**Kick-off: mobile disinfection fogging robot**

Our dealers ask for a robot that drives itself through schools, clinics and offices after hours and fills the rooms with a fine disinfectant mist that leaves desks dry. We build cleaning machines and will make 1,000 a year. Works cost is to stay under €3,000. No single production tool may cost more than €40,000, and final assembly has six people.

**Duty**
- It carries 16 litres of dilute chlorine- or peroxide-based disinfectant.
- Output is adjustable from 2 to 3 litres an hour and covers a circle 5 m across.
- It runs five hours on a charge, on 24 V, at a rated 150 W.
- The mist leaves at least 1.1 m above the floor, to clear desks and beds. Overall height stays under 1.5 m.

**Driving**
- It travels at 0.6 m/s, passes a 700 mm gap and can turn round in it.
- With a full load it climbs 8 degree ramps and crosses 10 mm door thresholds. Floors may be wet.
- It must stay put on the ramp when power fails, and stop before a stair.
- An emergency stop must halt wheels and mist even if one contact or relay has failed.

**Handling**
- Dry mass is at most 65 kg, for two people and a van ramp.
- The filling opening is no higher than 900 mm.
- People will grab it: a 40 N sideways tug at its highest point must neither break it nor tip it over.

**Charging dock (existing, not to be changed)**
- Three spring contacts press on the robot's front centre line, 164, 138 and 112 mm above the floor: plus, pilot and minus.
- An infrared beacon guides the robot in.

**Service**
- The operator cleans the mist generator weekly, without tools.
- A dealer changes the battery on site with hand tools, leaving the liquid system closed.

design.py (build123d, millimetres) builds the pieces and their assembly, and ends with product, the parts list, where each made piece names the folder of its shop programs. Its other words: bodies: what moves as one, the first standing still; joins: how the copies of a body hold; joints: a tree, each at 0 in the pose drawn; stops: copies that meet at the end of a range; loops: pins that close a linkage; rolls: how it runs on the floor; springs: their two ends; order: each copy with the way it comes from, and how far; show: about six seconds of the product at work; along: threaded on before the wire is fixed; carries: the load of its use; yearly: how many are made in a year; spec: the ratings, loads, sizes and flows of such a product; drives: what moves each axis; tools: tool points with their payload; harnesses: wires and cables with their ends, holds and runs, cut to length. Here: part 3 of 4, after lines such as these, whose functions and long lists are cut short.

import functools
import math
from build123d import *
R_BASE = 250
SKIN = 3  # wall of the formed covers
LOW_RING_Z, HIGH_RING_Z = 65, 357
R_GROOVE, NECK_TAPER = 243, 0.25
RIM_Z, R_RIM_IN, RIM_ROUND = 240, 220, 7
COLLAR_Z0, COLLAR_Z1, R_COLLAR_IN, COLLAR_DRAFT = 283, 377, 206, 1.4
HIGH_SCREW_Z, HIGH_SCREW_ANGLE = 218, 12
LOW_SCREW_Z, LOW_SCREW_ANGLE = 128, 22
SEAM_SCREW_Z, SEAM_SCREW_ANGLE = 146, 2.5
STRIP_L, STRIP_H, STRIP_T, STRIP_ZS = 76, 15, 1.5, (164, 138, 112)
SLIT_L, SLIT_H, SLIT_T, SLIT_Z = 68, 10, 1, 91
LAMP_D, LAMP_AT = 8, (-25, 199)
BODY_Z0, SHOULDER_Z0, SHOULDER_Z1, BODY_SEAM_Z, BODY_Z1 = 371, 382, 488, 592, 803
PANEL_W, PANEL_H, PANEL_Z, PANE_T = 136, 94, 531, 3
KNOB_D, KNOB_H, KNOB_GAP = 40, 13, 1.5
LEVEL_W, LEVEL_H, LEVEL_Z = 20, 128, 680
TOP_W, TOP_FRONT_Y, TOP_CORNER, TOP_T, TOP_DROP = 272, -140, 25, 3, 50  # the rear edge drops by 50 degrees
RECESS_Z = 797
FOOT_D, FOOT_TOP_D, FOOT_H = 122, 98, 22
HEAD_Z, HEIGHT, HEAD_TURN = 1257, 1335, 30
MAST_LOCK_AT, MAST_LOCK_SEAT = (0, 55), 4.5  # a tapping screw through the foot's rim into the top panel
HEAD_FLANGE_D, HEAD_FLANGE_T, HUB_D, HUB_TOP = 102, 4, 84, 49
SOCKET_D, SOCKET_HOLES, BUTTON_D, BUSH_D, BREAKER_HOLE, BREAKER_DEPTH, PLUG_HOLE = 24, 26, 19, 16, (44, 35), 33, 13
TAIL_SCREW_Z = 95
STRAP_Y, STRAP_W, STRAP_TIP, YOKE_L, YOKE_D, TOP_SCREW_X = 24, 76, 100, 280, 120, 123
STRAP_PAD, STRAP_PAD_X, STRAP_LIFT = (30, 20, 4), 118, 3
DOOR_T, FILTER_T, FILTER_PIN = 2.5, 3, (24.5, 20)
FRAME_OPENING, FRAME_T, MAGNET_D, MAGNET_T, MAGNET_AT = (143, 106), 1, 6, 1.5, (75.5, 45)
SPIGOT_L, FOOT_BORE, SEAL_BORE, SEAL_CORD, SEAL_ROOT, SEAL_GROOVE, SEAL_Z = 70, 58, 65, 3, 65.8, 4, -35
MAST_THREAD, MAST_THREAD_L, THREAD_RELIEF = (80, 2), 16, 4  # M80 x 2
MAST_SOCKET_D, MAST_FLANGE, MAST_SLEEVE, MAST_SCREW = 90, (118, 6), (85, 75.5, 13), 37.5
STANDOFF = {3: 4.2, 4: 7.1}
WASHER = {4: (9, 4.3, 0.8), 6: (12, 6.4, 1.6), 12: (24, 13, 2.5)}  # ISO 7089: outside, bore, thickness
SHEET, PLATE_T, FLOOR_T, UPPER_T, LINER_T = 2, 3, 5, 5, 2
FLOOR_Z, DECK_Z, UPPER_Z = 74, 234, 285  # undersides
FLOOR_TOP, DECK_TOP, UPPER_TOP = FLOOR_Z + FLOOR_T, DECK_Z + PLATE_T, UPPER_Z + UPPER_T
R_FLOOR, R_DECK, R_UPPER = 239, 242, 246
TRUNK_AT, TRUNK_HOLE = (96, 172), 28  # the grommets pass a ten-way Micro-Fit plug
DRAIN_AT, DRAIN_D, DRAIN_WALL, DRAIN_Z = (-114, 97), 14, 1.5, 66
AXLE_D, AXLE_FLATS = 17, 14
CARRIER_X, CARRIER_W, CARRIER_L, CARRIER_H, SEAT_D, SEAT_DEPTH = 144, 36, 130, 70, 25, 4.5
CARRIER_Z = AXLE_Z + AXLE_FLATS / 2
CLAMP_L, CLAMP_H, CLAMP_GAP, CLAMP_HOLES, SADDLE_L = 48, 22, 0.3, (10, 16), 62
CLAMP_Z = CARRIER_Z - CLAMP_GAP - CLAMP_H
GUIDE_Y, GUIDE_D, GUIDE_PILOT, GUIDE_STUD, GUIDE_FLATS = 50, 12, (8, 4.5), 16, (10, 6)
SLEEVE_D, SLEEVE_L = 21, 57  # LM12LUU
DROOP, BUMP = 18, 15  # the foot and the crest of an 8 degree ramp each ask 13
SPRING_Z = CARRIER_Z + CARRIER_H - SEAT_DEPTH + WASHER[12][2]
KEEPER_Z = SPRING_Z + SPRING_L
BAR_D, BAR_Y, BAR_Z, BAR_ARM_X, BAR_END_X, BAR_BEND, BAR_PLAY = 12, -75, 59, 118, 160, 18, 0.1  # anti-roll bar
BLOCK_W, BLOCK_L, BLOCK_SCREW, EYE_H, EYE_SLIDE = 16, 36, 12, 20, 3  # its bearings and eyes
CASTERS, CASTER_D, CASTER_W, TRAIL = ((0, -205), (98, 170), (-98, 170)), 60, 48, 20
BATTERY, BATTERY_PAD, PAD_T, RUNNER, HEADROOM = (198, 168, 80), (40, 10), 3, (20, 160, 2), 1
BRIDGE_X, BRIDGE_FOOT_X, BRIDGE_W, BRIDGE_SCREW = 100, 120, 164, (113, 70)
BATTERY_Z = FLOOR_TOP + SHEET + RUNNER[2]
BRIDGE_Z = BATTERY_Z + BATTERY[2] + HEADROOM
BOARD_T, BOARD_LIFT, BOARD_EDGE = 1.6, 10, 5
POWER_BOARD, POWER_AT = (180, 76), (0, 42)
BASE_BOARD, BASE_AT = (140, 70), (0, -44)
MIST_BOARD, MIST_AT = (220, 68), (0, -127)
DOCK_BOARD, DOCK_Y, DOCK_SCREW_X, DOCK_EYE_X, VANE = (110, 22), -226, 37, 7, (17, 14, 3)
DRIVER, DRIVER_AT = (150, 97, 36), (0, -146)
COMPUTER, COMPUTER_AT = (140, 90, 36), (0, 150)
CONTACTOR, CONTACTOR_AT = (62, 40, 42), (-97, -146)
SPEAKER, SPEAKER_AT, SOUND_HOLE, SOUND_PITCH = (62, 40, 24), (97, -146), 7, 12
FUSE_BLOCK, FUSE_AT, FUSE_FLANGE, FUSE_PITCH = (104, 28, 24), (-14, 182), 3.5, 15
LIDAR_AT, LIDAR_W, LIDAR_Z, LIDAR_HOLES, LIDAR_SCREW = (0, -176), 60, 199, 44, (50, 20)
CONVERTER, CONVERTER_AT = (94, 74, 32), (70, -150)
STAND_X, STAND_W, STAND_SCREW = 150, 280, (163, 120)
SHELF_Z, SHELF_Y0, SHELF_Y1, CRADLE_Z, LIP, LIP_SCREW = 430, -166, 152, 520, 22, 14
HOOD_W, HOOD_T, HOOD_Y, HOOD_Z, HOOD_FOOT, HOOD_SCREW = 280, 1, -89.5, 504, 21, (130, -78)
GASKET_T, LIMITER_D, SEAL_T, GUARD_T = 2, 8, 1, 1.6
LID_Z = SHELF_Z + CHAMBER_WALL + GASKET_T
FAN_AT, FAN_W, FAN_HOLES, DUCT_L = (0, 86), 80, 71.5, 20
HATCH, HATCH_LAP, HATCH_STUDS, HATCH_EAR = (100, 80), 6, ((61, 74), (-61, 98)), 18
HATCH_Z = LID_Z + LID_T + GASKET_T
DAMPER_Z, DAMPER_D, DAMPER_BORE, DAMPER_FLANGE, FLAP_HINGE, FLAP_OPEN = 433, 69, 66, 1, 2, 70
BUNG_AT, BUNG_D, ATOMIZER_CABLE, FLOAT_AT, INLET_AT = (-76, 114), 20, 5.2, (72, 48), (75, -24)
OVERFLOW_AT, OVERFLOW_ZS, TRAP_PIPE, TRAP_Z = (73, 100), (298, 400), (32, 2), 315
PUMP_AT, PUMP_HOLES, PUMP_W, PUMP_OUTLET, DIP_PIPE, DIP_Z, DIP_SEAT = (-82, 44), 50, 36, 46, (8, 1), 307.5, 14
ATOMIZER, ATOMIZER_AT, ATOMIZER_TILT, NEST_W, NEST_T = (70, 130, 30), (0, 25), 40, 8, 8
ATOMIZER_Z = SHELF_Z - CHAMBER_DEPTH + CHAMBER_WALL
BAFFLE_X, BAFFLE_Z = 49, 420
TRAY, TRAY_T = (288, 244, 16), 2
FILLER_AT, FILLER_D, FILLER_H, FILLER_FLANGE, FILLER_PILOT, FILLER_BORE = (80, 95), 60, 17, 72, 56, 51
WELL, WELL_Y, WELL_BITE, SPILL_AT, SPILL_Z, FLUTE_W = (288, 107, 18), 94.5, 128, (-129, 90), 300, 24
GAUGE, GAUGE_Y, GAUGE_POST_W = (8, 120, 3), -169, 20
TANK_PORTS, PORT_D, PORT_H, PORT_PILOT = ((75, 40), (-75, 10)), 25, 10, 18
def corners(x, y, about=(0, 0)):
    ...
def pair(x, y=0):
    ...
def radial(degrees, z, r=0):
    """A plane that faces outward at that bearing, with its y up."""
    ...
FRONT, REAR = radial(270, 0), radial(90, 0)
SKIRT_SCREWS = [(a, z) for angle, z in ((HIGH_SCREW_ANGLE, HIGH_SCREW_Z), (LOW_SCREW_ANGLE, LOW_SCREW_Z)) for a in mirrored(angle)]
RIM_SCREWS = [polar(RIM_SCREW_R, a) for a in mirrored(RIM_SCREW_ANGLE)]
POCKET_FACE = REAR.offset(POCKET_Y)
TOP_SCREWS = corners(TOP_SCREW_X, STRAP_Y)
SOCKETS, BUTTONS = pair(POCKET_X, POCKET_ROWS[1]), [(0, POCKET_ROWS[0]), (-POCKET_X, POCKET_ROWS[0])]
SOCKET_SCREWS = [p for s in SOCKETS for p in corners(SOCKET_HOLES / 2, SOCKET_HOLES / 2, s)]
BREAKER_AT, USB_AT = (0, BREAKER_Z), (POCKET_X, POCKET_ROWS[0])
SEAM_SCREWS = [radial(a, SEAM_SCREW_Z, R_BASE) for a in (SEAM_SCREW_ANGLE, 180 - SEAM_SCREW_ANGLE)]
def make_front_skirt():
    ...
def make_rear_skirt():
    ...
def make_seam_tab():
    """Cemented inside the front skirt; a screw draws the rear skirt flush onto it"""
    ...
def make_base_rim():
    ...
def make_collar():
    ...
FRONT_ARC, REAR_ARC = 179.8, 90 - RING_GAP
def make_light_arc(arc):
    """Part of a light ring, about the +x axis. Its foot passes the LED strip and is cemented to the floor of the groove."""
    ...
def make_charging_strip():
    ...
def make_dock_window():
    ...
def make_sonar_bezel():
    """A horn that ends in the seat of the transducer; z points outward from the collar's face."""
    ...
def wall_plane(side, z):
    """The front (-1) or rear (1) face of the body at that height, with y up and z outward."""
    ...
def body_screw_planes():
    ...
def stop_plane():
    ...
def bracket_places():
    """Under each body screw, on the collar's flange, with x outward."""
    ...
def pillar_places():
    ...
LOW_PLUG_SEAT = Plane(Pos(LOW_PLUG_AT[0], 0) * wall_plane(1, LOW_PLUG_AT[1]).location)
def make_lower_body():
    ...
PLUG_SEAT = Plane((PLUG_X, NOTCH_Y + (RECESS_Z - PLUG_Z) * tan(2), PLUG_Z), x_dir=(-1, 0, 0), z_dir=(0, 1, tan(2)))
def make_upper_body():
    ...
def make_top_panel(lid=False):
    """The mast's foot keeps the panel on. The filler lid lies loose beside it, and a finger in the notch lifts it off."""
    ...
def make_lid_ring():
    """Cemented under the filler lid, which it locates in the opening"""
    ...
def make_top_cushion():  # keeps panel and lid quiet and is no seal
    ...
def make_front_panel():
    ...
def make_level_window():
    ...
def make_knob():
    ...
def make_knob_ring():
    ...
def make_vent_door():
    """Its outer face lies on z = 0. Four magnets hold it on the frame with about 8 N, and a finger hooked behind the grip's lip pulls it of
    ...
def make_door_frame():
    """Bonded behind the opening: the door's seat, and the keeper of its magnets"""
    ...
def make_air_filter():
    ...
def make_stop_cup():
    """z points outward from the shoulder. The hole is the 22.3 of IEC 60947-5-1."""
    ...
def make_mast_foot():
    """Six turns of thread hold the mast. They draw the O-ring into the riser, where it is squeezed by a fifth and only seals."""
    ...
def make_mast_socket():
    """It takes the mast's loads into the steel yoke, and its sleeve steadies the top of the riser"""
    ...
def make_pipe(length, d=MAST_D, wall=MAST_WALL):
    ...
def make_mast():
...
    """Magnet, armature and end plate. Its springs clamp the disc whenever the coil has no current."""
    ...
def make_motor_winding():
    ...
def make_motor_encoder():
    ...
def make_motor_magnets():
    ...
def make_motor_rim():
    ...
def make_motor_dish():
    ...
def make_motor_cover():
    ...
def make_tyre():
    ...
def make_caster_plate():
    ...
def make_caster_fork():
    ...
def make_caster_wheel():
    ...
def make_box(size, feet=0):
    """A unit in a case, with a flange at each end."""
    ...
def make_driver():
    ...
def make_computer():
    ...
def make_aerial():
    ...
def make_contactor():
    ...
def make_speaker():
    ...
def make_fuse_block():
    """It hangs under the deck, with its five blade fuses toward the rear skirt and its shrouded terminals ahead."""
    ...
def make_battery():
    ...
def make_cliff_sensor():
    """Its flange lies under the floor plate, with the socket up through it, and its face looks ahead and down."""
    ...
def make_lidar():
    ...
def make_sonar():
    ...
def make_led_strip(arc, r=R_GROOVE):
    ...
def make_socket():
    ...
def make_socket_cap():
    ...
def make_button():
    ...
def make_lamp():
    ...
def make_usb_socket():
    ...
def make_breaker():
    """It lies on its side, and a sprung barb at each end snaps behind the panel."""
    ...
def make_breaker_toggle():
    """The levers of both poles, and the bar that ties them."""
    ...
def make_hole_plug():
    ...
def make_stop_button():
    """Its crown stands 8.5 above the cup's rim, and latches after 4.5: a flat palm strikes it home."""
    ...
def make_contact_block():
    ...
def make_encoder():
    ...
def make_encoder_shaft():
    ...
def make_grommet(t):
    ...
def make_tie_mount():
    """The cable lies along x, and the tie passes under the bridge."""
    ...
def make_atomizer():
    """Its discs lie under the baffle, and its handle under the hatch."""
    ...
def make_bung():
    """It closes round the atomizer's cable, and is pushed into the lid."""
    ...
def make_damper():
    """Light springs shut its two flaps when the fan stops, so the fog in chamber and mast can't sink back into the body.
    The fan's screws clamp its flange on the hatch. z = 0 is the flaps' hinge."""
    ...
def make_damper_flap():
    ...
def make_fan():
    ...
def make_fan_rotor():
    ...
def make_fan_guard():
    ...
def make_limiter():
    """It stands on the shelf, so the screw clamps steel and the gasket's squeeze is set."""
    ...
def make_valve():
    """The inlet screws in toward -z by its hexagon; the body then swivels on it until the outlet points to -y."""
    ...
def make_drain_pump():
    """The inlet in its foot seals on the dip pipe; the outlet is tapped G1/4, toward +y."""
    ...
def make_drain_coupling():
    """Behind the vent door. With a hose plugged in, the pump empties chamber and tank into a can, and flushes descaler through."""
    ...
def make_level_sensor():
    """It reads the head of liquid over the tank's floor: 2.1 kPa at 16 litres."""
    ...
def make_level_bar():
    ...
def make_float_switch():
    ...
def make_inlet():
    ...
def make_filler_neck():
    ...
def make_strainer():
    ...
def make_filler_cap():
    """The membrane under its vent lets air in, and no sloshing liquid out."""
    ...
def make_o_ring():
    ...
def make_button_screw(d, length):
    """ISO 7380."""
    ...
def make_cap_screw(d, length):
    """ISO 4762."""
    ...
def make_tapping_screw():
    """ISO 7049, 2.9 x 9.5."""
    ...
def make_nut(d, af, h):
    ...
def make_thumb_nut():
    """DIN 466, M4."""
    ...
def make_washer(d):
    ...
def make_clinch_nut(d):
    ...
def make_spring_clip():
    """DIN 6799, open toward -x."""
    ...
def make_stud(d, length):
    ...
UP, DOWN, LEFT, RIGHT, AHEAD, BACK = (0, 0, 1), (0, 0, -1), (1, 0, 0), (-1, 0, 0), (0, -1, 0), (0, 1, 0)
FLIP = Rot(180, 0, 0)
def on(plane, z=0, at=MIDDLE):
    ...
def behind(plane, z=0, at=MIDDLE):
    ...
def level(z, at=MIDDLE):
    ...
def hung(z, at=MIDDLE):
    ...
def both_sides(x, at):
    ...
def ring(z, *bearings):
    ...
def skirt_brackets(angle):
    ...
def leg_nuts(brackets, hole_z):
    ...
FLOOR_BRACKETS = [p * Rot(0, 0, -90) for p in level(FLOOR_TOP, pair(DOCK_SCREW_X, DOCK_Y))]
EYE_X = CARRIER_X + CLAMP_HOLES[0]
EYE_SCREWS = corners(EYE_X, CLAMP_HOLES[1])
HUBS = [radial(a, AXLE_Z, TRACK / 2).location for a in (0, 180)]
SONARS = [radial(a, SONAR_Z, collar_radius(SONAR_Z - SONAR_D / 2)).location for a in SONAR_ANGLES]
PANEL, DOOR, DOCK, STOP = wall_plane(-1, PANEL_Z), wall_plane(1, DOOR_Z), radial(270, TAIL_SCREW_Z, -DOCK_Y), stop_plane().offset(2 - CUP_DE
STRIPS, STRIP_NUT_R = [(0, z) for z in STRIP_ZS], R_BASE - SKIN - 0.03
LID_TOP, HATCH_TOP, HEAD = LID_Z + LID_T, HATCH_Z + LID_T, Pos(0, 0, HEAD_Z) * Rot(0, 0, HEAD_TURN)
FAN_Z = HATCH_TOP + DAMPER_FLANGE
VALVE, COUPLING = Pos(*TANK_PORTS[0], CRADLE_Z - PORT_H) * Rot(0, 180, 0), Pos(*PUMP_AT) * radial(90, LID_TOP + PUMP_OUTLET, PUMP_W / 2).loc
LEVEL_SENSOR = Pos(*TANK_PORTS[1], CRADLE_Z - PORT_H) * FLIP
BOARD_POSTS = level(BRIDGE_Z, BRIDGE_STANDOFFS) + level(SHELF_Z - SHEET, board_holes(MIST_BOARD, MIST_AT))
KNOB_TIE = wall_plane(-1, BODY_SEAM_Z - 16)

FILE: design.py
# Tie mounts: what they stick to, where, the way they face and the way the cable runs
TIES = {
    "left motor": ("Battery bridge-1", (BRIDGE_X + SHEET, -72, 150), LEFT, BACK),
    "right motor": ("Battery bridge-1", (-BRIDGE_X - SHEET, -72, 150), RIGHT, BACK),
    "drive": ("Battery bridge-1", (-84, -66, BRIDGE_Z + SHEET), UP, BACK),
    "strips": ("Battery bridge-1", (80, -66, BRIDGE_Z + SHEET), UP, BACK),
    "trunk rear": ("Chamber shelf-1", (132, 100, SHELF_Z), UP, BACK),
    "trunk front": ("Chamber shelf-1", (132, -20, SHELF_Z), UP, BACK),
    "left sonar": ("Stand-1", (STAND_X, -95, SHELF_Z - 22), LEFT, BACK),
    "right sonar": ("Stand-2", (-STAND_X, -95, SHELF_Z - 26), RIGHT, BACK),
    "drain": ("Stand-2", (SHEET - STAND_X, -4, SHELF_Z + 40), LEFT, BACK),
    "dock": ("Servo driver-1", (32, -136, FLOOR_TOP + DRIVER[2]), UP, BACK),
    "front light": ("Servo driver-1", (14, -136, FLOOR_TOP + DRIVER[2]), UP, BACK),
    "rear light": ("Battery bridge-1", (BRIDGE_X + SHEET, 72, 150), LEFT, BACK),
    "lidar supply": ("Deck-1", (-22, -92, DECK_Z), DOWN, BACK),
    "network front": ("Deck-1", (14, -88, DECK_Z), DOWN, BACK),
    "network rear": ("Deck-1", (70, 88, DECK_Z), DOWN, BACK),
    "charge": ("Deck-1", (36, 92, DECK_Z), DOWN, BACK),
    "cliff": ("Servo driver-1", (-20, -136, FLOOR_TOP + DRIVER[2]), UP, BACK),
    "level bar": ("Tank cradle-1", (-40, -CRADLE_Y, CRADLE_Z + 12), AHEAD, UP),
    "knob": ("Tank cradle-1", (24, -CRADLE_Y, CRADLE_Z + 12), AHEAD, UP),
    "knob lead": ("Lower body-1", KNOB_TIE.from_local_coords((80, 0, -SKIN)), -KNOB_TIE.z_dir, KNOB_TIE.y_dir),
    "chamber front": ("Tank cradle-1", (112, -10, CRADLE_Z - SHEET), DOWN, BACK),
    "chamber rear": ("Tank cradle-1", (112, 76, CRADLE_Z - SHEET), DOWN, BACK),
    "pack": ("Deck-1", (-66, 146, DECK_Z), DOWN, LEFT),
    **{f"{name} {what}": ("Battery bridge-1", (s * x, y, z), out or (s, 0, 0), along) for name, s in (("left", 1), ("right", -1)) for what, (x, y, z), out, along in (
        ("brake", (91, -44, BRIDGE_Z + SHEET), UP, BACK), ("cliffs", (88, -20, BRIDGE_Z + SHEET), UP, LEFT), ("rear cliff", (BRIDGE_X + SHEET, 58, 128), None, BACK))},
    **{f"cliff {k}": ("Floor plate-1", (*at, FLOOR_TOP), UP, LEFT) for k, at in enumerate(pair(146, -102) + pair(146, 102), 3)},
}

PLACES = {
    "Floor plate": level(FLOOR_Z),
    "Floor bracket": FLOOR_BRACKETS,
    "Floor bracket nut": leg_nuts(FLOOR_BRACKETS, TAIL_SCREW_Z - FLOOR_TOP),
    "Upright": UPRIGHTS,
    "Upright nut": level(FLOOR_TOP + SHEET, UPRIGHT_SCREWS) + hung(DECK_Z - SHEET, UPRIGHT_SCREWS),
    "Upright screw": hung(FLOOR_Z, UPRIGHT_SCREWS),
    "Deck": level(DECK_Z),
    "Deck screw": level(DECK_TOP, UPRIGHT_SCREWS + GUIDES),
    "Short skirt bracket": skirt_brackets(HIGH_SCREW_ANGLE),
    "Long skirt bracket": skirt_brackets(LOW_SCREW_ANGLE),
    "Short skirt bracket nut": leg_nuts(skirt_brackets(HIGH_SCREW_ANGLE), DECK_Z - HIGH_SCREW_Z),
    "Long skirt bracket nut": leg_nuts(skirt_brackets(LOW_SCREW_ANGLE), DECK_Z - LOW_SCREW_Z),
    "Lower liner": level(DECK_TOP),
    "Slot post": level(DECK_TOP, POSTS),
    "Post screw": hung(DECK_Z, POSTS) + level(UPPER_TOP, POSTS),
    "Upper plate": level(UPPER_Z),
    "Upper liner": level(UPPER_Z - LINER_T),
    "Upper grommet": level(UPPER_Z, [TRUNK_AT]),
    "Deck grommet": level(DECK_Z, [TRUNK_AT]),
    "Caster plate": level(0, CASTERS),
    "Caster fork": level(0, CASTERS),
    "Caster wheel": [p * Pos(0, TRAIL) * Rot(0, 90, 0) for p in level(CASTER_D / 2, CASTERS)],
    "Caster screw": level(FLOOR_TOP, CASTER_SCREWS),
    "Caster nut": hung(FLOOR_Z - 4, CASTER_SCREWS),
    "Guide": level(FLOOR_TOP, GUIDES),
    "Guide washer": hung(FLOOR_Z, GUIDES),
    "Guide nut": hung(FLOOR_Z - WASHER[6][2], GUIDES),
    "Buffer": level(FLOOR_TOP, GUIDES),
    "Bump stop": level(SPRING_Z + BUMP, GUIDES),
    "Spring": level(SPRING_Z, GUIDES),
    "Spring seat": hung(SPRING_Z, GUIDES),
    "Spring keeper": level(KEEPER_Z, GUIDES),
    "Spring clip": [s * p for s in SIDES for p in level(FLOOR_TOP + GROOVE_Z, GUIDES[:2])],
    "Wheel carrier": [s * Pos(CARRIER_X, 0, CARRIER_Z) for s in SIDES],
    "Guide bush": level(SPRING_Z - WASHER[12][2] - SLEEVE_L, GUIDES),
    "Axle clamp": [s * Pos(CARRIER_X, 0, CARRIER_Z - CLAMP_GAP) for s in SIDES],
    "Clamp screw": [s * p for s in SIDES for p in level(CARRIER_Z + CARRIER_H, corners(*CLAMP_HOLES, (CARRIER_X, 0)))],
    "Roll bar": level(BAR_Z, [(0, BAR_Y)]),
    "Bar bearing": level(BAR_Z, BAR_BLOCKS) + hung(BAR_Z, BAR_BLOCKS),
    "Bar washer": hung(2 * BAR_Z - FLOOR_Z, BAR_SCREWS),
    "Bar screw": hung(2 * BAR_Z - FLOOR_Z - WASHER[4][2], BAR_SCREWS),
    "Bar eye": level(CLAMP_Z, pair(EYE_X)),
    "Eye washer": hung(CLAMP_Z - EYE_H, EYE_SCREWS),
    "Eye screw": hung(CLAMP_Z - EYE_H - WASHER[6][2], EYE_SCREWS),
    "Motor axle": HUBS,
    "Motor boot": HUBS,
    "Motor stator": HUBS,
    "Motor winding": HUBS,
    "Motor encoder": HUBS,
    "Motor brake": HUBS,
    "Motor brake disc": HUBS,
    "Motor bearing inner": [h * Pos(0, 0, z) for h in HUBS for z in BEARING_ZS],
    "Motor bearing outer": [h * Pos(0, 0, z) for h in HUBS for z in BEARING_ZS],
    "Motor magnets": HUBS,
    "Motor rim": HUBS,
    "Motor dish": HUBS,
    "Motor cover": HUBS,
    "Motor seal": HUBS,
    "Motor cover screw": [h * p for h in HUBS for p in hung(-FACE, COVER_SCREWS)],
    "Tyre": HUBS,
    "Battery tray": [Pos(0, 0, FLOOR_TOP) * Rot(0, 0, 90)],
    "Battery stop": [Pos(0, 0, FLOOR_TOP) * Rot(0, 0, 90)],
    "Battery stop nut": leg_nuts([Pos(0, R_FLOOR, FLOOR_TOP) * Rot(0, 0, 90)], TAIL_SCREW_Z - FLOOR_TOP),
    "Battery": level(BATTERY_Z),
    "Battery pad": on(FRONT, BATTERY[1] / 2, pair(60, BATTERY_Z + 8)),
    "Battery runner": level(FLOOR_TOP + SHEET, pair(70)),
    "Battery film": level(BRIDGE_Z),
    "Battery bridge": level(0),
    "Bridge screw": level(FLOOR_TOP + 2 * SHEET, BRIDGE_SCREWS),
    "Board standoff": BOARD_POSTS,
    "Board screw": [p * Pos(0, 0, BOARD_LIFT + BOARD_T) for p in BOARD_POSTS],
    "Power board": level(BRIDGE_Z + BOARD_LIFT, [POWER_AT]),
    "Base board": level(BRIDGE_Z + BOARD_LIFT, [BASE_AT]),
    "Mist board": level(SHELF_Z - SHEET + BOARD_LIFT, [MIST_AT]),
    "Dock board": on(DOCK),
    "Dock board screw": on(DOCK, BOARD_T, pair(DOCK_SCREW_X)),
    "Dock vane": [Plane.YZ.location * Pos(DOCK_Y - BOARD_T - VANE[0] / 2, SLIT_Z)],
    "Servo driver": level(FLOOR_TOP, [DRIVER_AT]),
    "Computer": level(FLOOR_TOP + SHEET, [COMPUTER_AT]),
    "Computer stud": level(FLOOR_TOP, lugs(COMPUTER, COMPUTER_AT)),
    "Computer nut": level(FLOOR_TOP + SHEET + 2, lugs(COMPUTER, COMPUTER_AT)),
    "Aerial": on(REAR, COMPUTER_AT[1] + COMPUTER[1] / 2, [(40, FLOOR_TOP + SHEET + 18)]),

    "Contactor": [Pos(*CONTACTOR_AT, FLOOR_TOP) * Rot(0, 0, 90)],
    "Speaker": [Pos(*SPEAKER_AT, FLOOR_TOP) * Rot(0, 0, 90)],
    "Unit screw": level(FLOOR_TOP + 2, UNIT_SCREWS),
    "Fuse block": level(DECK_Z, [FUSE_AT]),
    "Fuse block screw": hung(DECK_Z - FUSE_FLANGE, lugs(FUSE_BLOCK, FUSE_AT)),
    "Cliff sensor": CLIFF_SEATS,
    "Cliff screw": hung(FLOOR_Z - 2, CLIFF_SCREWS),
    "Converter": level(UPPER_TOP, [CONVERTER_AT]),
    "Converter screw": level(UPPER_TOP + 2, lugs(CONVERTER, CONVERTER_AT)),
    "Lidar bracket": level(LIDAR_Z - SHEET, [LIDAR_AT]),
    "Lidar bracket nut": hung(DECK_Z - SHEET, LIDAR_SCREWS),
    "Lidar bracket screw": level(DECK_TOP, LIDAR_SCREWS),
    "Lidar": level(LIDAR_Z, [LIDAR_AT]),
    "Lidar screw": hung(LIDAR_Z - SHEET, corners(LIDAR_HOLES / 2, LIDAR_HOLES / 2, LIDAR_AT)),
    "Lidar seal": level(DECK_TOP + LINER_T, [LIDAR_AT]),
    "Front skirt": level(0),
    "Rear skirt": level(0),
    "Skirt screw": [radial(a, z, R_BASE).location for a, z in SKIRT_SCREWS],
    "Seam tab": [Pos(0, 0, SEAM_SCREW_Z) * Rot(0, a, 0) for a in (0, 180)],
    "Seam screw": [seat.location for seat in SEAM_SCREWS],
    "Tail spacer": on(REAR, R_FLOOR, [(0, TAIL_SCREW_Z)]),
    "Tail screw": on(REAR, R_BASE, [(0, TAIL_SCREW_Z)]),
    "Base rim": level(0),
    "Rim screw": level(RIM_Z, RIM_SCREWS),
    "Charging strip": [Pos(0, 0, z) for z in STRIP_ZS],
    "Strip stud": behind(FRONT, R_BASE + STRIP_T, STRIPS),
    "Strip nut": behind(FRONT, STRIP_NUT_R, STRIPS) + behind(FRONT, STRIP_NUT_R - 4, STRIPS),
    "Dock window": level(SLIT_Z),
    "Skirt LED strip": ring(LOW_RING_Z, -90, 90),
    "Collar LED strip": ring(HIGH_RING_Z, -90),
    "Front light arc": ring(LOW_RING_Z, -90) + [p * FLIP for p in ring(HIGH_RING_Z, -90)],
    "Rear light arc": [p * turn for z, turn in ((LOW_RING_Z, Pos()), (HIGH_RING_Z, FLIP)) for p in ring(z, REAR_ARC / 2 + 0.1, 179.9 - REAR_ARC / 2)],
    "Charge socket": on(POCKET_FACE, 0, SOCKETS[1:]),
    "Charge socket cap": on(POCKET_FACE, 0, SOCKETS[1:]),
    "Network socket": on(POCKET_FACE, 0, SOCKETS[:1]),
    "Network socket cap": on(POCKET_FACE, 0, SOCKETS[:1]),
    "Socket screw": on(POCKET_FACE, 3, SOCKET_SCREWS),
    "Socket nut": behind(POCKET_FACE, -SKIN, SOCKET_SCREWS),
    "Push button": on(POCKET_FACE, 0, BUTTONS[:1]),
    "Release button": on(POCKET_FACE, 0, BUTTONS[1:]),
    "Button nut": behind(POCKET_FACE, -SKIN, BUTTONS),
    "Lamp": on(POCKET_FACE, 0, [LAMP_AT]),
    "Lamp nut": behind(POCKET_FACE, -SKIN, [LAMP_AT]),
    "USB socket": on(POCKET_FACE, 0, [USB_AT]),
    "Breaker": on(POCKET_FACE, 0, [BREAKER_AT]),
    "Breaker toggle": on(POCKET_FACE, 0, [BREAKER_AT]),
    "Bush nut": behind(POCKET_FACE, -SKIN, [USB_AT]),
    "Collar pillar": level(UPPER_TOP, pillar_places()),
    "Pillar screw": hung(UPPER_Z, pillar_places()) + level(COLLAR_Z1 + SHEET, pillar_places()),
    "Collar": level(0),
    "Sonar bezel": SONARS,
    "Sonar": SONARS,
    "Body bracket": bracket_places(),
    "Body bracket nut": [place * behind(bracket_face(), -SHEET)[0] for place in bracket_places()],
    "Lower body": level(0),
    "Body screw": [s.offset(0.05).location for s in body_screw_planes()],
    "Upper body": level(0),
    "Hole plug": on(PLUG_SEAT) + on(LOW_PLUG_SEAT),
    "Top standoff": level(STRAP_Z, TOP_SCREWS),
    "Top screw": level(RECESS_Z, TOP_SCREWS),
    "Top cushion": level(RECESS_Z),
    "Top panel": level(BODY_Z1 - TOP_T),
    "Filler lid": level(BODY_Z1 - TOP_T),
    "Lid ring": hung(BODY_Z1 - TOP_T, [FILLER_AT]),
    "Front panel": on(PANEL),
    "Level window": on(wall_plane(-1, LEVEL_Z)),
    "Encoder": on(PANEL),
    "Encoder shaft": on(PANEL),
    "Encoder nut": on(PANEL, PANE_T),
    "Knob": on(PANEL, PANE_T + KNOB_GAP),
    "Knob ring": on(PANEL, PANE_T + KNOB_GAP),
    "Vent door": on(DOOR),
    "Door frame": on(DOOR, -SKIN - FRAME_T),
    "Door magnet": on(DOOR, -SKIN, corners(*MAGNET_AT)),
    "Air filter": on(DOOR, -DOOR_T),
    "Stop cup": on(stop_plane()),
    "Stop button": on(STOP),
    "Stop nut": behind(STOP, -2),
    "Stop contacts": on(STOP),
    "Drip tray": level(UPPER_TOP),
    "Drain pipe": level(DRAIN_Z, [DRAIN_AT]),
    "Stand": SIDES,
    "Stand screw": level(UPPER_TOP + SHEET, STAND_SCREWS),
    "Chamber shelf": level(0),
    "Shelf nut": [p * FLIP for p in both_sides(STAND_X - 2 * SHEET, SHELF_SCREWS)],
    "Chamber nut": hung(SHELF_Z - SHEET, LID_SCREWS + pair(*HOOD_SCREW)),
    "Shelf screw": both_sides(STAND_X, SHELF_SCREWS),
    "Board hood": [Rot(0, 0, 90)],
    "Hood grommet": behind(FRONT, HOOD_T - HOOD_Y, HOOD_HOLES),
    "Hood screw": level(SHELF_Z + HOOD_T, pair(*HOOD_SCREW)),
    "Tank cradle": level(0),
    "Cradle nut": [p * FLIP for p in both_sides(STAND_X - 2 * SHEET, CRADLE_SCREWS + STRAP_SCREWS)],
    "Cradle screw": both_sides(STAND_X, CRADLE_SCREWS),
    "Gauge post": [Rot(0, 0, -90)],
    "Level bar": on(FRONT, -GAUGE_Y, [(0, LEVEL_Z)]),
    "Tank strap": SIDES,
    "Strap pad": level(STRAP_Z, corners(STRAP_PAD_X, STRAP_Y)),
    "Strap screw": both_sides(STAND_X + SHEET, STRAP_SCREWS),
    "Mast plate": level(STRAP_Z + SHEET),
    "Mast socket": level(YOKE_TOP),
    "Mast socket screw": level(YOKE_TOP + MAST_FLANGE[1], MAST_SCREWS),
    "Tank": level(CRADLE_Z),
    "Tank port": hung(CRADLE_Z, TANK_PORTS),
    "Filler neck": level(TANK_TOP, [FILLER_AT]),
    "Filler well": level(TANK_TOP),
    "Spill pipe": level(SPILL_Z, [SPILL_AT]),
    "Strainer": level(TANK_TOP + FILLER_H, [FILLER_AT]),
    "Filler cap": level(TANK_TOP + FILLER_H, [FILLER_AT]),
    "Valve": [VALVE],
    "Level sensor": [LEVEL_SENSOR],
    "Mist chamber": level(0),
    "Overflow pipe": level(OVERFLOW_ZS[0], [OVERFLOW_AT]),
    "Lid gasket": level(LID_Z - GASKET_T),
    "Chamber lid": level(LID_Z),
    "Limiter": level(LID_TOP, LID_SCREWS),
    "Lid screw": level(LID_TOP + SEAL_T, LID_SCREWS),
    "Riser": level(LID_Z),
    "Overflow trap": level(TRAP_Z, [OVERFLOW_AT]),
    "Hatch stud": hung(LID_Z - SEAL_T, HATCH_STUDS),
    "Hatch stud nut": level(LID_TOP, HATCH_STUDS),
    "Hatch gasket": level(LID_TOP),
    "Chamber hatch": level(HATCH_Z),
    "Thumb nut": level(HATCH_TOP, HATCH_STUDS),
    "Air duct": level(HATCH_TOP - DUCT_L, [FAN_AT]),
    "Damper": level(DAMPER_Z, [FAN_AT]),
    "Damper flap": [Pos(*FAN_AT, DAMPER_Z) * side for side in SIDES],
    "Fan": level(FAN_Z, [FAN_AT]),
    "Fan rotor": level(FAN_Z, [FAN_AT]),
    "Fan guard": level(FAN_Z + 25, [FAN_AT]),
    "Fan screw": level(FAN_Z + 25 + GUARD_T, FAN_SCREWS),
    "Bonded washer": hung(HATCH_Z, FAN_SCREWS) + hung(LID_Z, [*PUMP_SCREWS, *HATCH_STUDS]) + level(LID_TOP, pair(BAFFLE_X)),
    "Fan nut": hung(HATCH_Z - SEAL_T, FAN_SCREWS),
    "Pump screw": level(LID_TOP + 3, PUMP_SCREWS),
    "Pump nut": hung(LID_Z - SEAL_T, PUMP_SCREWS),
    "Dip pipe": level(DIP_Z, [PUMP_AT]),
    "Drain coupling": [COUPLING],
    "Drain pump": level(LID_TOP, [PUMP_AT]),
    "Baffle": level(BAFFLE_Z),
    "Baffle spacer": level(BAFFLE_Z, pair(BAFFLE_X)),
    "Baffle screw": level(LID_TOP + SEAL_T, pair(BAFFLE_X)),
    "Baffle nut": hung(BAFFLE_Z, pair(BAFFLE_X)),
    "Atomizer nest": level(ATOMIZER_Z, [ATOMIZER_AT]),
    "Atomizer": level(ATOMIZER_Z, [ATOMIZER_AT]),
    "Float switch": level(LID_TOP, [FLOAT_AT]),
    "Inlet": level(LID_TOP, [INLET_AT]),
    "Cable bung": level(LID_TOP, [BUNG_AT]),
    "Lid nut": level(LID_TOP, [FLOAT_AT]) + hung(LID_Z, [INLET_AT]),
    "Mast foot": level(BODY_Z1),
    "Mast lock screw": level(BODY_Z1 + MAST_LOCK_SEAT, [MAST_LOCK_AT]),
    "Mast seal": level(BODY_Z1 + SEAL_Z),
    "Mast": level(BODY_Z1 + FOOT_H),
    "Head flange": level(HEAD_Z - HEAD_FLANGE_T),
    "Head trough": [HEAD],
    "Head roof": [HEAD],
    "Tie mount": [Plane(at, x_dir=along, z_dir=out).location for _, at, out, along in TIES.values()],
}


def copies(name, piece):
    return [place * piece for place in PLACES[name]]


if __name__ == "__main__":
    assembly = Compound(children=[
        *copies("Floor plate", make_floor_plate()),  # Floor plate
        *copies("Floor bracket", make_angle(TAIL_SCREW_Z - FLOOR_TOP)),  # Floor bracket
        *copies("Floor bracket nut", make_clinch_nut(4)),  # Floor bracket nut
        *copies("Upright", make_upright()),  # Upright
        *copies("Upright nut", make_clinch_nut(6)),  # Upright nut
        *copies("Upright screw", make_button_screw(6, 12)),  # Upright screw
        *copies("Deck", make_deck()),  # Deck
        *copies("Deck screw", make_button_screw(6, 12)),  # Deck screw
        *copies("Short skirt bracket", make_angle(DECK_Z - HIGH_SCREW_Z)),  # Short skirt bracket
        *copies("Long skirt bracket", make_angle(DECK_Z - LOW_SCREW_Z)),  # Long skirt bracket
        *copies("Short skirt bracket nut", make_clinch_nut(4)),  # Short skirt bracket nut
        *copies("Long skirt bracket nut", make_clinch_nut(4)),  # Long skirt bracket nut
        *copies("Lower liner", make_lower_liner()),  # Lower liner
        *copies("Slot post", make_slot_post()),  # Slot post
        *copies("Post screw", make_button_screw(6, 12)),  # Post screw
        *copies("Upper plate", make_upper_plate()),  # Upper plate
        *copies("Upper liner", make_upper_liner()),  # Upper liner
        *copies("Upper grommet", make_grommet(UPPER_T)),  # Upper grommet
        *copies("Deck grommet", make_grommet(PLATE_T)),  # Deck grommet
        *copies("Caster plate", make_caster_plate()),  # Caster plate
        *copies("Caster fork", make_caster_fork()),  # Caster fork
        *copies("Caster wheel", make_caster_wheel()),  # Caster wheel
        *copies("Caster screw", make_button_screw(6, 18)),  # Caster screw
        *copies("Caster nut", make_nut(6, 10, 7)),  # Caster nut
        *copies("Guide", make_guide()),  # Guide
        *copies("Guide washer", make_washer(6)),  # Guide washer
        *copies("Guide nut", make_nut(6, 10, 7)),  # Guide nut
        *copies("Buffer", make_buffer()),  # Buffer
        *copies("Bump stop", make_bump_stop()),  # Bump stop
        *copies("Spring", make_spring()),  # Spring
        *copies("Spring seat", make_washer(12)),  # Spring seat
        *copies("Spring keeper", make_washer(12)),  # Spring keeper
        *copies("Spring clip", make_spring_clip()),  # Spring clip
        *copies("Wheel carrier", make_wheel_carrier()),  # Wheel carrier
        *copies("Guide bush", make_ring(SLEEVE_D - 0.02, GUIDE_D + 0.04, 0, SLEEVE_L)),  # Guide bush
        *copies("Axle clamp", make_axle_clamp()),  # Axle clamp
        *copies("Clamp screw", make_cap_screw(6, 80)),  # Clamp screw
        *copies("Roll bar", make_roll_bar()),  # Roll bar
        *copies("Bar bearing", make_bar_bearing()),  # Bar bearing
        *copies("Bar washer", make_washer(4)),  # Bar washer
        *copies("Bar screw", make_button_screw(4, 35)),  # Bar screw
        *copies("Bar eye", make_bar_eye()),  # Bar eye
        *copies("Eye washer", make_washer(6)),  # Eye washer
        *copies("Eye screw", make_button_screw(6, 30)),  # Eye screw
        *copies("Motor axle", make_motor_axle()),  # Motor axle
        *copies("Motor boot", make_motor_boot()),  # Motor boot
        *copies("Motor stator", make_motor_stator()),  # Motor stator
        *copies("Motor winding", make_motor_winding()),  # Motor winding
        *copies("Motor encoder", make_motor_encoder()),  # Motor encoder
        *copies("Motor brake", make_motor_brake()),  # Motor brake
        *copies("Motor brake disc", make_ring(BRAKE_D - 10, 44, DISC_Z, DISC_Z + 2)),  # Motor brake disc
        *copies("Motor bearing inner", make_ring(22.8, AXLE_D, 0, 10)),  # Motor bearing inner
        *copies("Motor bearing outer", make_ring(35, 22.9, 0, 10)),  # Motor bearing outer
        *copies("Motor magnets", make_motor_magnets()),  # Motor magnets
        *copies("Motor rim", make_motor_rim()),  # Motor rim
        *copies("Motor dish", make_motor_dish()),  # Motor dish
        *copies("Motor cover", make_motor_cover()),  # Motor cover
        *copies("Motor seal", make_ring(28, AXLE_D + 0.1, -25, -21.5)),  # Motor seal
        *copies("Motor cover screw", make_button_screw(3, 10)),  # Motor cover screw
        *copies("Tyre", make_tyre()),  # Tyre
        *copies("Battery tray", make_battery_tray()),  # Battery tray
        *copies("Battery stop", make_battery_stop()),  # Battery stop
        *copies("Battery stop nut", make_clinch_nut(4)),  # Battery stop nut
        *copies("Battery", make_battery()),  # Battery
        *copies("Battery pad", make_battery_pad()),  # Battery pad
        *copies("Battery runner", make_battery_runner()),  # Battery runner
        *copies("Battery film", make_battery_film()),  # Battery film
        *copies("Battery bridge", make_battery_bridge()),  # Battery bridge
        *copies("Bridge screw", make_button_screw(4, 8)),  # Bridge screw
        *copies("Board standoff", make_ring(STANDOFF[3], 3, 0, BOARD_LIFT)),  # Board standoff
        *copies("Board screw", make_button_screw(3, 6)),  # Board screw
        *copies("Power board", make_power_board()),  # Power board
        *copies("Base board", make_board(BASE_BOARD)),  # Base board
        *copies("Mist board", make_board(MIST_BOARD)),  # Mist board
        *copies("Dock board", make_board(DOCK_BOARD, pair(DOCK_SCREW_X), 4.3)),  # Dock board
        *copies("Dock board screw", make_button_screw(4, 6)),  # Dock board screw
        *copies("Dock vane", make_dock_vane()),  # Dock vane
        *copies("Servo driver", make_driver()),  # Servo driver
        *copies("Computer", make_computer()),  # Computer
        *copies("Computer stud", make_stud(4, 10)),  # Computer stud
        *copies("Computer nut", make_nut(4, 7, 5)),  # Computer nut
        *copies("Aerial", make_aerial()),  # Aerial
        *copies("Contactor", make_contactor()),  # Contactor
        *copies("Speaker", make_speaker()),  # Speaker
        *copies("Unit screw", make_button_screw(4, 6)),  # Unit screw
        *copies("Fuse block", make_fuse_block()),  # Fuse block
        *copies("Fuse block screw", make_button_screw(4, 6)),  # Fuse block screw
        *copies("Cliff sensor", make_cliff_sensor()),  # Cliff sensor
        *copies("Cliff screw", make_button_screw(3, 6)),  # Cliff screw
        *copies("Converter", make_box(CONVERTER)),  # Converter
        *copies("Converter screw", make_button_screw(4, 6)),  # Converter screw
        *copies("Lidar bracket", make_lidar_bracket()),  # Lidar bracket
        *copies("Lidar bracket nut", make_clinch_nut(4)),  # Lidar bracket nut
        *copies("Lidar bracket screw", make_button_screw(4, 8)),  # Lidar bracket screw
        *copies("Lidar", make_lidar()),  # Lidar
        *copies("Lidar screw", make_button_screw(3, 6)),  # Lidar screw
        *copies("Lidar seal", make_lidar_seal()),  # Lidar seal
        *copies("Front skirt", make_front_skirt()),  # Front skirt
        *copies("Rear skirt", make_rear_skirt()),  # Rear skirt
        *copies("Skirt screw", make_button_screw(4, 8)),  # Skirt screw
        *copies("Seam tab", make_seam_tab()),  # Seam tab
        *copies("Seam screw", make_tapping_screw()),  # Seam screw
        *copies("Tail spacer", make_ring(8, 4.3, 0, 7.95)),  # Tail spacer
        *copies("Tail screw", make_button_screw(4, 16)),  # Tail screw
        *copies("Base rim", make_base_rim()),  # Base rim
        *copies("Rim screw", make_button_screw(3, 6)),  # Rim screw
        *copies("Charging strip", make_charging_strip()),  # Charging strip
        *copies("Strip stud", make_stud(4, 15)),  # Strip stud
        *copies("Strip nut", make_nut(4, 7, 3.2)),  # Strip nut
        *copies("Dock window", make_dock_window()),  # Dock window
        *copies("Skirt LED strip", make_led_strip(178)),  # Skirt LED strip
        *copies("Collar LED strip", make_led_strip(358, R_GROOVE + NECK_TAPER)),  # Collar LED strip
        *copies("Front light arc", make_light_arc(FRONT_ARC)),  # Front light arc
        *copies("Rear light arc", make_light_arc(REAR_ARC)),  # Rear light arc
        *copies("Charge socket", make_socket()),  # Charge socket
        *copies("Charge socket cap", make_socket_cap()),  # Charge socket cap
        *copies("Network socket", make_socket()),  # Network socket
        *copies("Network socket cap", make_socket_cap()),  # Network socket cap
        *copies("Socket screw", make_button_screw(3, 10)),  # Socket screw
        *copies("Socket nut", make_nut(3, 5.5, 2.4)),  # Socket nut
        *copies("Push button", make_button()),  # Push button
        *copies("Release button", make_button()),  # Release button
        *copies("Button nut", make_nut(BUTTON_D, 22, 3)),  # Button nut
        *copies("Lamp", make_lamp()),  # Lamp
        *copies("Lamp nut", make_nut(LAMP_D, 10, 2)),  # Lamp nut
        *copies("USB socket", make_usb_socket()),  # USB socket
        *copies("Breaker", make_breaker()),  # Breaker
        *copies("Breaker toggle", make_breaker_toggle()),  # Breaker toggle
        *copies("Bush nut", make_nut(BUSH_D, 19, 3)),  # Bush nut
        *copies("Collar pillar", make_collar_pillar()),  # Collar pillar
        *copies("Pillar screw", make_button_screw(5, 12)),  # Pillar screw
        *copies("Collar", make_collar()),  # Collar
        *copies("Sonar bezel", make_sonar_bezel()),  # Sonar bezel
        *copies("Sonar", make_sonar()),  # Sonar
        *copies("Body bracket", make_body_bracket()),  # Body bracket
        *copies("Body bracket nut", make_clinch_nut(4)),  # Body bracket nut
        *copies("Lower body", make_lower_body()),  # Lower body
        *copies("Body screw", make_button_screw(4, 8)),  # Body screw
        *copies("Upper body", make_upper_body()),  # Upper body
        *copies("Hole plug", make_hole_plug()),  # Hole plug
        *copies("Top standoff", make_ring(STANDOFF[4], 4, 0, 16)),  # Top standoff
        *copies("Top screw", make_button_screw(4, 10)),  # Top screw
        *copies("Top cushion", make_top_cushion()),  # Top cushion
        *copies("Top panel", make_top_panel()),  # Top panel
        *copies("Filler lid", make_top_panel(lid=True)),  # Filler lid
        *copies("Lid ring", make_lid_ring()),  # Lid ring
        *copies("Front panel", make_front_panel()),  # Front panel
        *copies("Level window", make_level_window()),  # Level window
        *copies("Encoder", make_encoder()),  # Encoder
        *copies("Encoder shaft", make_encoder_shaft()),  # Encoder shaft
        *copies("Encoder nut", make_nut(7, 10, 2)),  # Encoder nut
        *copies("Knob", make_knob()),  # Knob
        *copies("Knob ring", make_knob_ring()),  # Knob ring
        *copies("Vent door", make_vent_door()),  # Vent door
        *copies("Door frame", make_door_frame()),  # Door frame
        *copies("Door magnet", make_stud(MAGNET_D, MAGNET_T)),  # Door magnet
        *copies("Air filter", make_air_filter()),  # Air filter
        *copies("Stop cup", make_stop_cup()),  # Stop cup
        *copies("Stop button", make_stop_button()),  # Stop button
        *copies("Stop nut", make_nut(22, 27, 4)),  # Stop nut
        *copies("Stop contacts", make_contact_block()),  # Stop contacts
        *copies("Drip tray", make_drip_tray()),  # Drip tray
        *copies("Drain pipe", make_pipe(UPPER_TOP + TRAY_T - DRAIN_Z, DRAIN_D, DRAIN_WALL)),  # Drain pipe
        *copies("Stand", make_stand()),  # Stand
        *copies("Stand screw", make_button_screw(5, 8)),  # Stand screw
        *copies("Chamber shelf", make_chamber_shelf()),  # Chamber shelf
        *copies("Shelf nut", make_clinch_nut(5)),  # Shelf nut
        *copies("Chamber nut", make_clinch_nut(4)),  # Chamber nut
        *copies("Shelf screw", make_button_screw(5, 8)),  # Shelf screw
        *copies("Board hood", make_board_hood()),  # Board hood
        *copies("Hood grommet", make_grommet(HOOD_T)),  # Hood grommet
        *copies("Hood screw", make_button_screw(4, 8)),  # Hood screw
        *copies("Tank cradle", make_tank_cradle()),  # Tank cradle
        *copies("Cradle nut", make_clinch_nut(5)),  # Cradle nut
        *copies("Cradle screw", make_button_screw(5, 8)),  # Cradle screw
        *copies("Gauge post", make_gauge_post()),  # Gauge post
        *copies("Level bar", make_level_bar()),  # Level bar
        *copies("Tank strap", make_tank_strap()),  # Tank strap
        *copies("Strap pad", make_strap_pad()),  # Strap pad
        *copies("Strap screw", make_button_screw(5, 10)),  # Strap screw
        *copies("Mast plate", make_mast_plate()),  # Mast plate
        *copies("Mast socket", make_mast_socket()),  # Mast socket
        *copies("Mast socket screw", make_button_screw(4, 10)),  # Mast socket screw
        *copies("Tank", make_tank()),  # Tank
        *copies("Tank port", make_port()),  # Tank port
        *copies("Filler neck", make_filler_neck()),  # Filler neck
        *copies("Filler well", make_filler_well()),  # Filler well
        *copies("Spill pipe", make_spill_pipe()),  # Spill pipe
        *copies("Strainer", make_strainer()),  # Strainer
        *copies("Filler cap", make_filler_cap()),  # Filler cap
        *copies("Valve", make_valve()),  # Valve
        *copies("Level sensor", make_level_sensor()),  # Level sensor
        *copies("Mist chamber", make_mist_chamber()),  # Mist chamber
        *copies("Overflow pipe", make_overflow_pipe()),  # Overflow pipe
        *copies("Lid gasket", make_lid_gasket()),  # Lid gasket
        *copies("Chamber lid", make_chamber_lid()),  # Chamber lid
        *copies("Limiter", make_limiter()),  # Limiter
        *copies("Lid screw", make_button_screw(4, 16)),  # Lid screw
        *copies("Riser", make_riser()),  # Riser
        *copies("Air duct", make_pipe(DUCT_L)),  # Air duct
        *copies("Overflow trap", make_overflow_trap()),  # Overflow trap
        *copies("Hatch stud", make_button_screw(4, 20)),  # Hatch stud
        *copies("Hatch stud nut", make_nut(4, 7, GASKET_T)),  # Hatch stud nut
        *copies("Hatch gasket", make_hatch_gasket()),  # Hatch gasket
        *copies("Chamber hatch", make_chamber_hatch()),  # Chamber hatch
        *copies("Thumb nut", make_thumb_nut()),  # Thumb nut
        *copies("Damper", make_damper()),  # Damper
        *copies("Damper flap", make_damper_flap()),  # Damper flap
        *copies("Fan", make_fan()),  # Fan
        *copies("Fan rotor", make_fan_rotor()),  # Fan rotor
        *copies("Fan guard", make_fan_guard()),  # Fan guard
        *copies("Fan screw", make_button_screw(4, 40)),  # Fan screw
        *copies("Bonded washer", make_ring(8, 4.1, 0, SEAL_T)),  # Bonded washer
        *copies("Fan nut", make_nut(4, 7, 5)),  # Fan nut
        *copies("Pump screw", make_button_screw(4, 16)),  # Pump screw
        *copies("Pump nut", make_nut(4, 7, 5)),  # Pump nut
        *copies("Dip pipe", make_dip_pipe()),  # Dip pipe
        *copies("Drain coupling", make_drain_coupling()),  # Drain coupling
        *copies("Drain pump", make_drain_pump()),  # Drain pump
        *copies("Baffle", make_baffle()),  # Baffle
        *copies("Baffle spacer", make_ring(12, 4.3, 1, LID_Z - BAFFLE_Z)),  # Baffle spacer
        *copies("Baffle screw", make_button_screw(4, 30)),  # Baffle screw
        *copies("Baffle nut", make_nut(4, 7, 5)),  # Baffle nut
        *copies("Atomizer nest", make_atomizer_nest()),  # Atomizer nest
        *copies("Atomizer", make_atomizer()),  # Atomizer

        *copies("Float switch", make_float_switch()),  # Float switch
        *copies("Inlet", make_inlet()),  # Inlet
        *copies("Cable bung", make_bung()),  # Cable bung
        *copies("Lid nut", make_nut(12, 17, 4)),  # Lid nut
        *copies("Mast foot", make_mast_foot()),  # Mast foot
        *copies("Mast lock screw", make_tapping_screw()),  # Mast lock screw
        *copies("Mast seal", make_o_ring()),  # Mast seal
        *copies("Mast", make_mast()),  # Mast
        *copies("Head flange", make_head_flange()),  # Head flange
        *copies("Head trough", make_head_trough()),  # Head trough
        *copies("Head roof", make_head_roof()),  # Head roof
        *copies("Tie mount", make_tie_mount()),  # Tie mount
    ])


# ======== The product ========
def every(name, *which):
    """The copies of a piece: all, or those with these numbers."""
    return [f"{name}-{k}" for k in which or range(1, len(PLACES[name]) + 1)]


def share(side, *names):
    """The left (0) or right (1) half of the copies of these pieces."""
    return [c for name in names for k, c in enumerate(every(name)) if 2 * k // len(PLACES[name]) == side]


def made(material, finish, **more):
    return {"material": material, "finish": finish, **more}


def bought(name, finish=None, grams=None, **more):
    return {k: v for k, v in {"bought": name, "finish": finish, "grams": grams, **more}.items() if v}


def thread(d, pitch, z0, z1, at=(0, 0), male=False):
    return {"male": male, "d": d, "pitch": pitch, "from": [*at, z0], "to": [*at, z1]}


def panel_nut(d, pitch, h):
    return bought(f"panel nut M{d} x {pitch}", "nickel", threads=[thread(d, pitch, 0, h)])


def spot(place, x=0, y=0, z=0):
    return [round(v, 2) for v in (place * Pos(x, y, z)).position]


def heading(place, way=UP):
    return [round(v, 5) for v in (place * Pos(*way)).position - place.position]


STEEL, GALVANISED, ALUMINIUM, STAINLESS, ACETAL = "mild steel S235", "galvanised steel DX51D", "aluminium 6061-T6", "stainless steel", "acetal (POM)"
WHITE, BLACK, NATURAL, GLOW = "#f1f0f2 plastic", "black plastic", "#dcdcd2 plastic", "#38d4ff plastic"
BLACK_PAINT, DARK_STEEL, RUBBER = "black paint", "blackened steel", "black rubber"
MOTOR = "hub servo motor 170 mm, 24 V 100 W, 5.5 N m, with tyre, 6003 bearings, 1024-line encoder and spring-applied 6 N m brake for 18 to 30 V"
CASTER, FAN = "twin-wheel swivel castor 60 mm, ball races, 50 kg", "sealed brushless fan motor 80 x 25, 24 V 4 W"
ENCODER, NAVIGATOR = "rotary encoder with detents and push switch, M7 bush, JST PH socket", "fanless navigation computer with Wi-Fi aerial, 12 V 6 W"
CHARGE_SOCKET, NETWORK_SOCKET = "LP24 power socket 25 A with cap", "LP24 RJ45 socket with cap"
BREAKER = "snap-in two-pole toggle circuit breaker switch 20 A 32 V DC"
DAMPER = "flanged PP back-draught damper for an 80 mm fan, with two sprung flaps"

PIECES = {
    "Floor plate": made(STEEL, BLACK_PAINT),
    "Floor bracket": made(STEEL, BLACK_PAINT),
    "Floor bracket nut": bought("CLINCH M4"),
    "Upright": made(STEEL, BLACK_PAINT),
    "Upright nut": bought("CLINCH M6"),
    "Upright screw": bought("ISO7380 M6x12"),
    "Deck": made(STEEL, BLACK_PAINT),
    "Deck screw": bought("ISO7380 M6x12", DARK_STEEL),
    "Short skirt bracket": made(STEEL, BLACK_PAINT),
    "Long skirt bracket": made(STEEL, BLACK_PAINT),
    "Short skirt bracket nut": bought("CLINCH M4"),
    "Long skirt bracket nut": bought("CLINCH M4"),
    "Lower liner": made("ABS", BLACK),
    "Slot post": made("free-cutting steel 11SMnPb30", DARK_STEEL),
    "Post screw": bought("ISO7380 M6x12"),
    "Upper plate": made(STEEL, BLACK_PAINT),
    "Upper liner": made("ABS", BLACK),
    "Upper grommet": bought("quick-fit rubber grommet 22 x 28 x 5", RUBBER, 3, material="rubber"),
    "Deck grommet": bought("quick-fit rubber grommet 22 x 28 x 3", RUBBER, 3, material="rubber"),
    "Caster plate": bought(CASTER, "zinc steel", 130),
    "Caster fork": bought(CASTER, DARK_STEEL, 130),
    "Caster wheel": bought(CASTER, "#26262a plastic", 110),
    "Caster screw": bought("ISO7380 M6x18"),
    "Caster nut": bought("ISO7040 M6"),
    "Guide": made("hardened shaft steel", "steel"),
    "Guide washer": bought("ISO7089 M6"),
    "Guide nut": bought("ISO7040 M6"),
    "Buffer": made("rubber NR", RUBBER),
    "Bump stop": made("rubber NR", RUBBER),
    "Spring": made("spring steel", "steel"),
    "Spring seat": bought("ISO7089 M12"),
    "Spring keeper": bought("ISO7089 M12"),
    "Spring clip": bought("DIN6799 10"),
    "Wheel carrier": made(ALUMINIUM, "aluminium"),
    "Guide bush": bought("linear ball bush LM12LUU 12 x 21 x 57, sealed", "steel", 80, material="steel"),
    "Axle clamp": made(ALUMINIUM, "aluminium"),
    "Clamp screw": bought("ISO4762 M6x80"),
    "Roll bar": made("steel C45", DARK_STEEL),
    "Bar bearing": made(ACETAL, BLACK),
    "Bar washer": bought("ISO7089 M4", DARK_STEEL),
    "Bar screw": bought("ISO7380 M4x35", DARK_STEEL),
    "Bar eye": made(ACETAL, BLACK),
    "Eye washer": bought("ISO7089 M6", DARK_STEEL),
    "Eye screw": bought("ISO7380 M6x30", DARK_STEEL),
    "Motor axle": bought(MOTOR, "steel", 130),
    "Motor boot": bought(MOTOR, BLACK, 6),
    "Motor stator": bought(MOTOR, "steel", 690),
    "Motor winding": bought(MOTOR, "copper", 380),
    "Motor encoder": bought(MOTOR, "green plastic", 12),
    "Motor brake": bought(MOTOR, DARK_STEEL, 350),
    "Motor brake disc": bought(MOTOR, "steel", 20),
    "Motor bearing inner": bought(MOTOR, "steel", 13),
    "Motor bearing outer": bought(MOTOR, "steel", 26),
    "Motor magnets": bought(MOTOR, "nickel", 300),
    "Motor rim": bought(MOTOR, "aluminium", 350),
    "Motor dish": bought(MOTOR, BLACK_PAINT, 120),
    "Motor cover": bought(MOTOR, BLACK_PAINT, 170),
    "Motor seal": bought(MOTOR, BLACK, 3),
    "Motor cover screw": bought(MOTOR, "steel", 1),
    "Tyre": bought(MOTOR, RUBBER, 330),
    "Battery tray": made(GALVANISED, "zinc steel"),
    "Battery stop": made(GALVANISED, "zinc steel"),
    "Battery stop nut": bought("CLINCH M4"),
    "Battery": bought("lithium battery pack 24 V 35 Ah with protection board, thermistor and pull strap", "#2a5db0 plastic", 6000),
    "Battery pad": made("foam", "dark grey plastic"),
    "Battery runner": made("ABS", BLACK),
    "Battery film": made("PET", NATURAL),
    "Battery bridge": made(GALVANISED, "zinc steel"),
    "Bridge screw": bought("ISO7380 M4x8"),
    "Board standoff": bought("STANDOFF M3x10"),
    "Board screw": bought("ISO7380 M3x6"),
    "Power board": made("FR4", "green plastic"),
    "Base board": made("FR4", "green plastic"),
    "Mist board": made("FR4", "green plastic"),
    "Dock board": made("FR4", "green plastic"),
    "Dock board screw": bought("ISO7380 M4x6"),
    "Dock vane": made("foam", BLACK),
    "Servo driver": bought("two-channel hub servo driver 24 V 2 x 15 A, CAN, with safe torque off input", BLACK_PAINT, 430),
    "Computer": bought(NAVIGATOR, "aluminium", 520),
    "Computer stud": bought("STUD M4x10"),
    "Computer nut": bought("ISO10511 M4"),
    "Aerial": bought(NAVIGATOR, BLACK, 6),
    "Contactor": bought("DC contactor 40 A with mirror contact and twin terminals, coil 24 V 2 W", BLACK, 130),
    "Speaker": bought("boxed speaker 8 ohm 2 W", BLACK, 45),
    "Unit screw": bought("ISO7380 M4x6"),
    "Fuse block": bought("five-way mini blade fuse block with negative bus, 32 V 30 A, with its fuses", BLACK, 70),
    "Fuse block screw": bought("ISO7380 M4x6"),
    "Cliff sensor": bought("infrared time-of-flight cliff sensor 20 to 600 mm, 100 Hz, 5 V 0.1 W, analogue output 0 to 3 V", BLACK, 6),
    "Cliff screw": bought("ISO7380 M3x6"),
    "Converter": bought("potted buck-boost DC converter 24 V 8 A, input 18 to 36, with remote on", "aluminium", 300),
    "Converter screw": bought("ISO7380 M4x6"),
    "Lidar bracket": made("aluminium 5052-H32", "aluminium"),
    "Lidar bracket nut": bought("CLINCH M4"),
    "Lidar bracket screw": bought("ISO7380 M4x8", DARK_STEEL),
    "Lidar": bought("2D lidar 270 degrees 10 m, 12 V 3 W, Ethernet", BLACK, 170, threads=[thread(3, 0.5, 0, 7, p) for p in corners(LIDAR_HOLES / 2, LIDAR_HOLES / 2)]),
    "Lidar screw": bought("ISO7380 M3x6"),
    "Lidar seal": made("foam", RUBBER),
    "Front skirt": made("ABS", WHITE),
    "Rear skirt": made("ABS", WHITE),
    "Skirt screw": bought("ISO7380 M4x8", DARK_STEEL),
    "Seam tab": made("ABS", WHITE),
    "Seam screw": bought("TAPPING 2.9x9.5", DARK_STEEL),
    "Tail spacer": bought("nylon spacer 8 x 4.3 x 8", WHITE, 1, material="PA6"),
    "Tail screw": bought("ISO7380 M4x16", DARK_STEEL),
    "Base rim": made("ABS", WHITE),
    "Rim screw": bought("ISO7380 M3x6"),
    "Charging strip": made("brass C260", "nickel"),
    "Strip stud": bought("STUD M4x15", "nickel"),
    "Strip nut": bought("ISO4032 M4"),
    "Dock window": made("acrylic", "#0c0c22 plastic"),
    "Skirt LED strip": bought("blue LED strip 24 V 2 W, self-adhesive, in a silicone sleeve 10 x 4", GLOW, 30, material="silicone"),
    "Collar LED strip": bought("blue LED strip 24 V 4 W, self-adhesive, in a silicone sleeve 10 x 4", GLOW, 60, material="silicone"),
    "Front light arc": made("acrylic", GLOW),
    "Rear light arc": made("acrylic", GLOW),
    "Charge socket": bought(CHARGE_SOCKET, "nickel", 45),
    "Charge socket cap": bought(CHARGE_SOCKET, "#1f6fc0 plastic", 6),
    "Network socket": bought(NETWORK_SOCKET, "nickel", 40),
    "Network socket cap": bought(NETWORK_SOCKET, BLACK, 6),
    "Socket screw": bought("ISO7380 M3x10"),
    "Socket nut": bought("ISO4032 M3"),
    "Push button": bought("push button switch 19 mm, 2 NO, 24 V 2 A, JST XH socket", BLACK, 18, threads=[thread(BUTTON_D, 1, 0, -14, male=True)]),
    "Release button": bought("latching push button switch 19 mm, 1 NO 1 NC, 36 V 2 A, JST XH socket", BLACK, 18, threads=[thread(BUTTON_D, 1, 0, -14, male=True)]),
    "Button nut": panel_nut(BUTTON_D, 1, 3),
    "Lamp": bought("green LED panel lamp 8 mm, 24 V 0.2 W", "#2fd08a plastic", 4, threads=[thread(LAMP_D, 0.75, 0, -12, male=True)]),
    "Lamp nut": panel_nut(LAMP_D, 0.75, 2),
    "USB socket": bought("USB panel socket M16 with cover", BLACK, 15, threads=[thread(BUSH_D, 1, 0, -14, male=True)]),
    "Breaker": bought(BREAKER, WHITE, 70, material="PA6"),
    "Breaker toggle": bought(BREAKER, "#303034 plastic", 3),
    "Bush nut": panel_nut(BUSH_D, 1, 3),
    "Collar pillar": made(ALUMINIUM, "aluminium"),
    "Pillar screw": bought("ISO7380 M5x12"),
    "Collar": made("ABS", WHITE),
    "Sonar bezel": made("ABS", "#3a3a40 plastic"),
    "Sonar": bought("ultrasonic range sensor 5 V 0.1 W, RS485", "#77777e plastic", 16),
    "Body bracket": made(GALVANISED, "zinc steel"),
    "Body bracket nut": bought("CLINCH M4"),
    "Lower body": made("ABS", WHITE),
    "Body screw": bought("ISO7380 M4x8", DARK_STEEL),
    "Upper body": made("ABS", WHITE),
    "Hole plug": bought("snap-in hole plug 13", WHITE, 1, material="LDPE"),
    "Top standoff": bought("STANDOFF M4x16"),
    "Top screw": bought("ISO7380 M4x10", STAINLESS),
    "Top cushion": made("foam", "dark grey plastic"),
    "Top panel": made("ABS", "#303034 plastic"),
    "Filler lid": made("ABS", "#303034 plastic"),
    "Lid ring": made("ABS", BLACK),
    "Front panel": made("acrylic", "#0a0a0e plastic"),
    "Level window": made("acrylic", "#0a0a0e plastic"),
    "Encoder": bought(ENCODER, "zinc steel", 6, threads=[thread(7, 0.75, 7, 0, male=True)]),
    "Encoder shaft": bought(ENCODER, "aluminium", 2),
    "Encoder nut": panel_nut(7, 0.75, 2),
    "Knob": made("ABS", WHITE),
    "Knob ring": bought("spring steel compression ring clip 8.4", DARK_STEEL),
    "Vent door": made("ABS", WHITE),
    "Door frame": made(GALVANISED, "zinc steel"),
    "Door magnet": bought("MAGNET 6x1.5"),
    "Air filter": made("foam", BLACK),
    "Stop cup": made("ABS", WHITE),
    "Stop button": bought("emergency stop button 22 mm, twist release", "#c0202a plastic", 25, threads=[thread(22, 1.5, 0, -10, male=True)]),
    "Stop nut": panel_nut(22, 1.5, 4),
    "Stop contacts": bought("switch contact block 2 NC, 24 V 3 A", BLACK, 20, material="PA6"),
    "Drip tray": made("PP", NATURAL),
    "Drain pipe": made("PP", BLACK),
    "Stand": made(GALVANISED, "zinc steel"),
    "Stand screw": bought("ISO7380 M5x8"),
    "Chamber shelf": made(GALVANISED, "zinc steel"),
    "Shelf nut": bought("CLINCH M5"),
    "Chamber nut": bought("CLINCH M4"),
    "Shelf screw": bought("ISO7380 M5x8"),
    "Board hood": made(GALVANISED, "zinc steel"),
    "Hood grommet": bought("quick-fit rubber grommet 22 x 28 x 1", RUBBER, 2, material="rubber"),
    "Hood screw": bought("ISO7380 M4x8", STAINLESS),
    "Tank cradle": made(GALVANISED, "zinc steel"),
    "Cradle nut": bought("CLINCH M5"),
    "Cradle screw": bought("ISO7380 M5x8"),
    "Gauge post": made(GALVANISED, "zinc steel"),
    "Level bar": bought("addressable LED bar, 12 pixels, 5 V 0.6 W, self-adhesive", GLOW, 5),
    "Tank strap": made(GALVANISED, "zinc steel"),
    "Strap pad": made("foam", "dark grey plastic"),
    "Strap screw": bought("ISO7380 M5x10"),
    "Mast plate": made(GALVANISED, "zinc steel"),
    "Mast socket": made("PVC", WHITE, threads=[thread(*MAST_THREAD, BODY_Z1 - YOKE_TOP, THREAD_RELIEF)]),
    "Mast socket screw": bought("ISO7380 M4x10", STAINLESS),
    "Tank": made("HDPE", NATURAL),
    "Tank port": made("HDPE", NATURAL),
    "Filler neck": bought("HDPE spin-weld filler neck 60 x 4", NATURAL, 18, material="HDPE", threads=[thread(FILLER_D, 4, FILLER_H, 4, male=True)]),
    "Filler well": made("HDPE", NATURAL),
    "Spill pipe": made("HDPE", NATURAL),
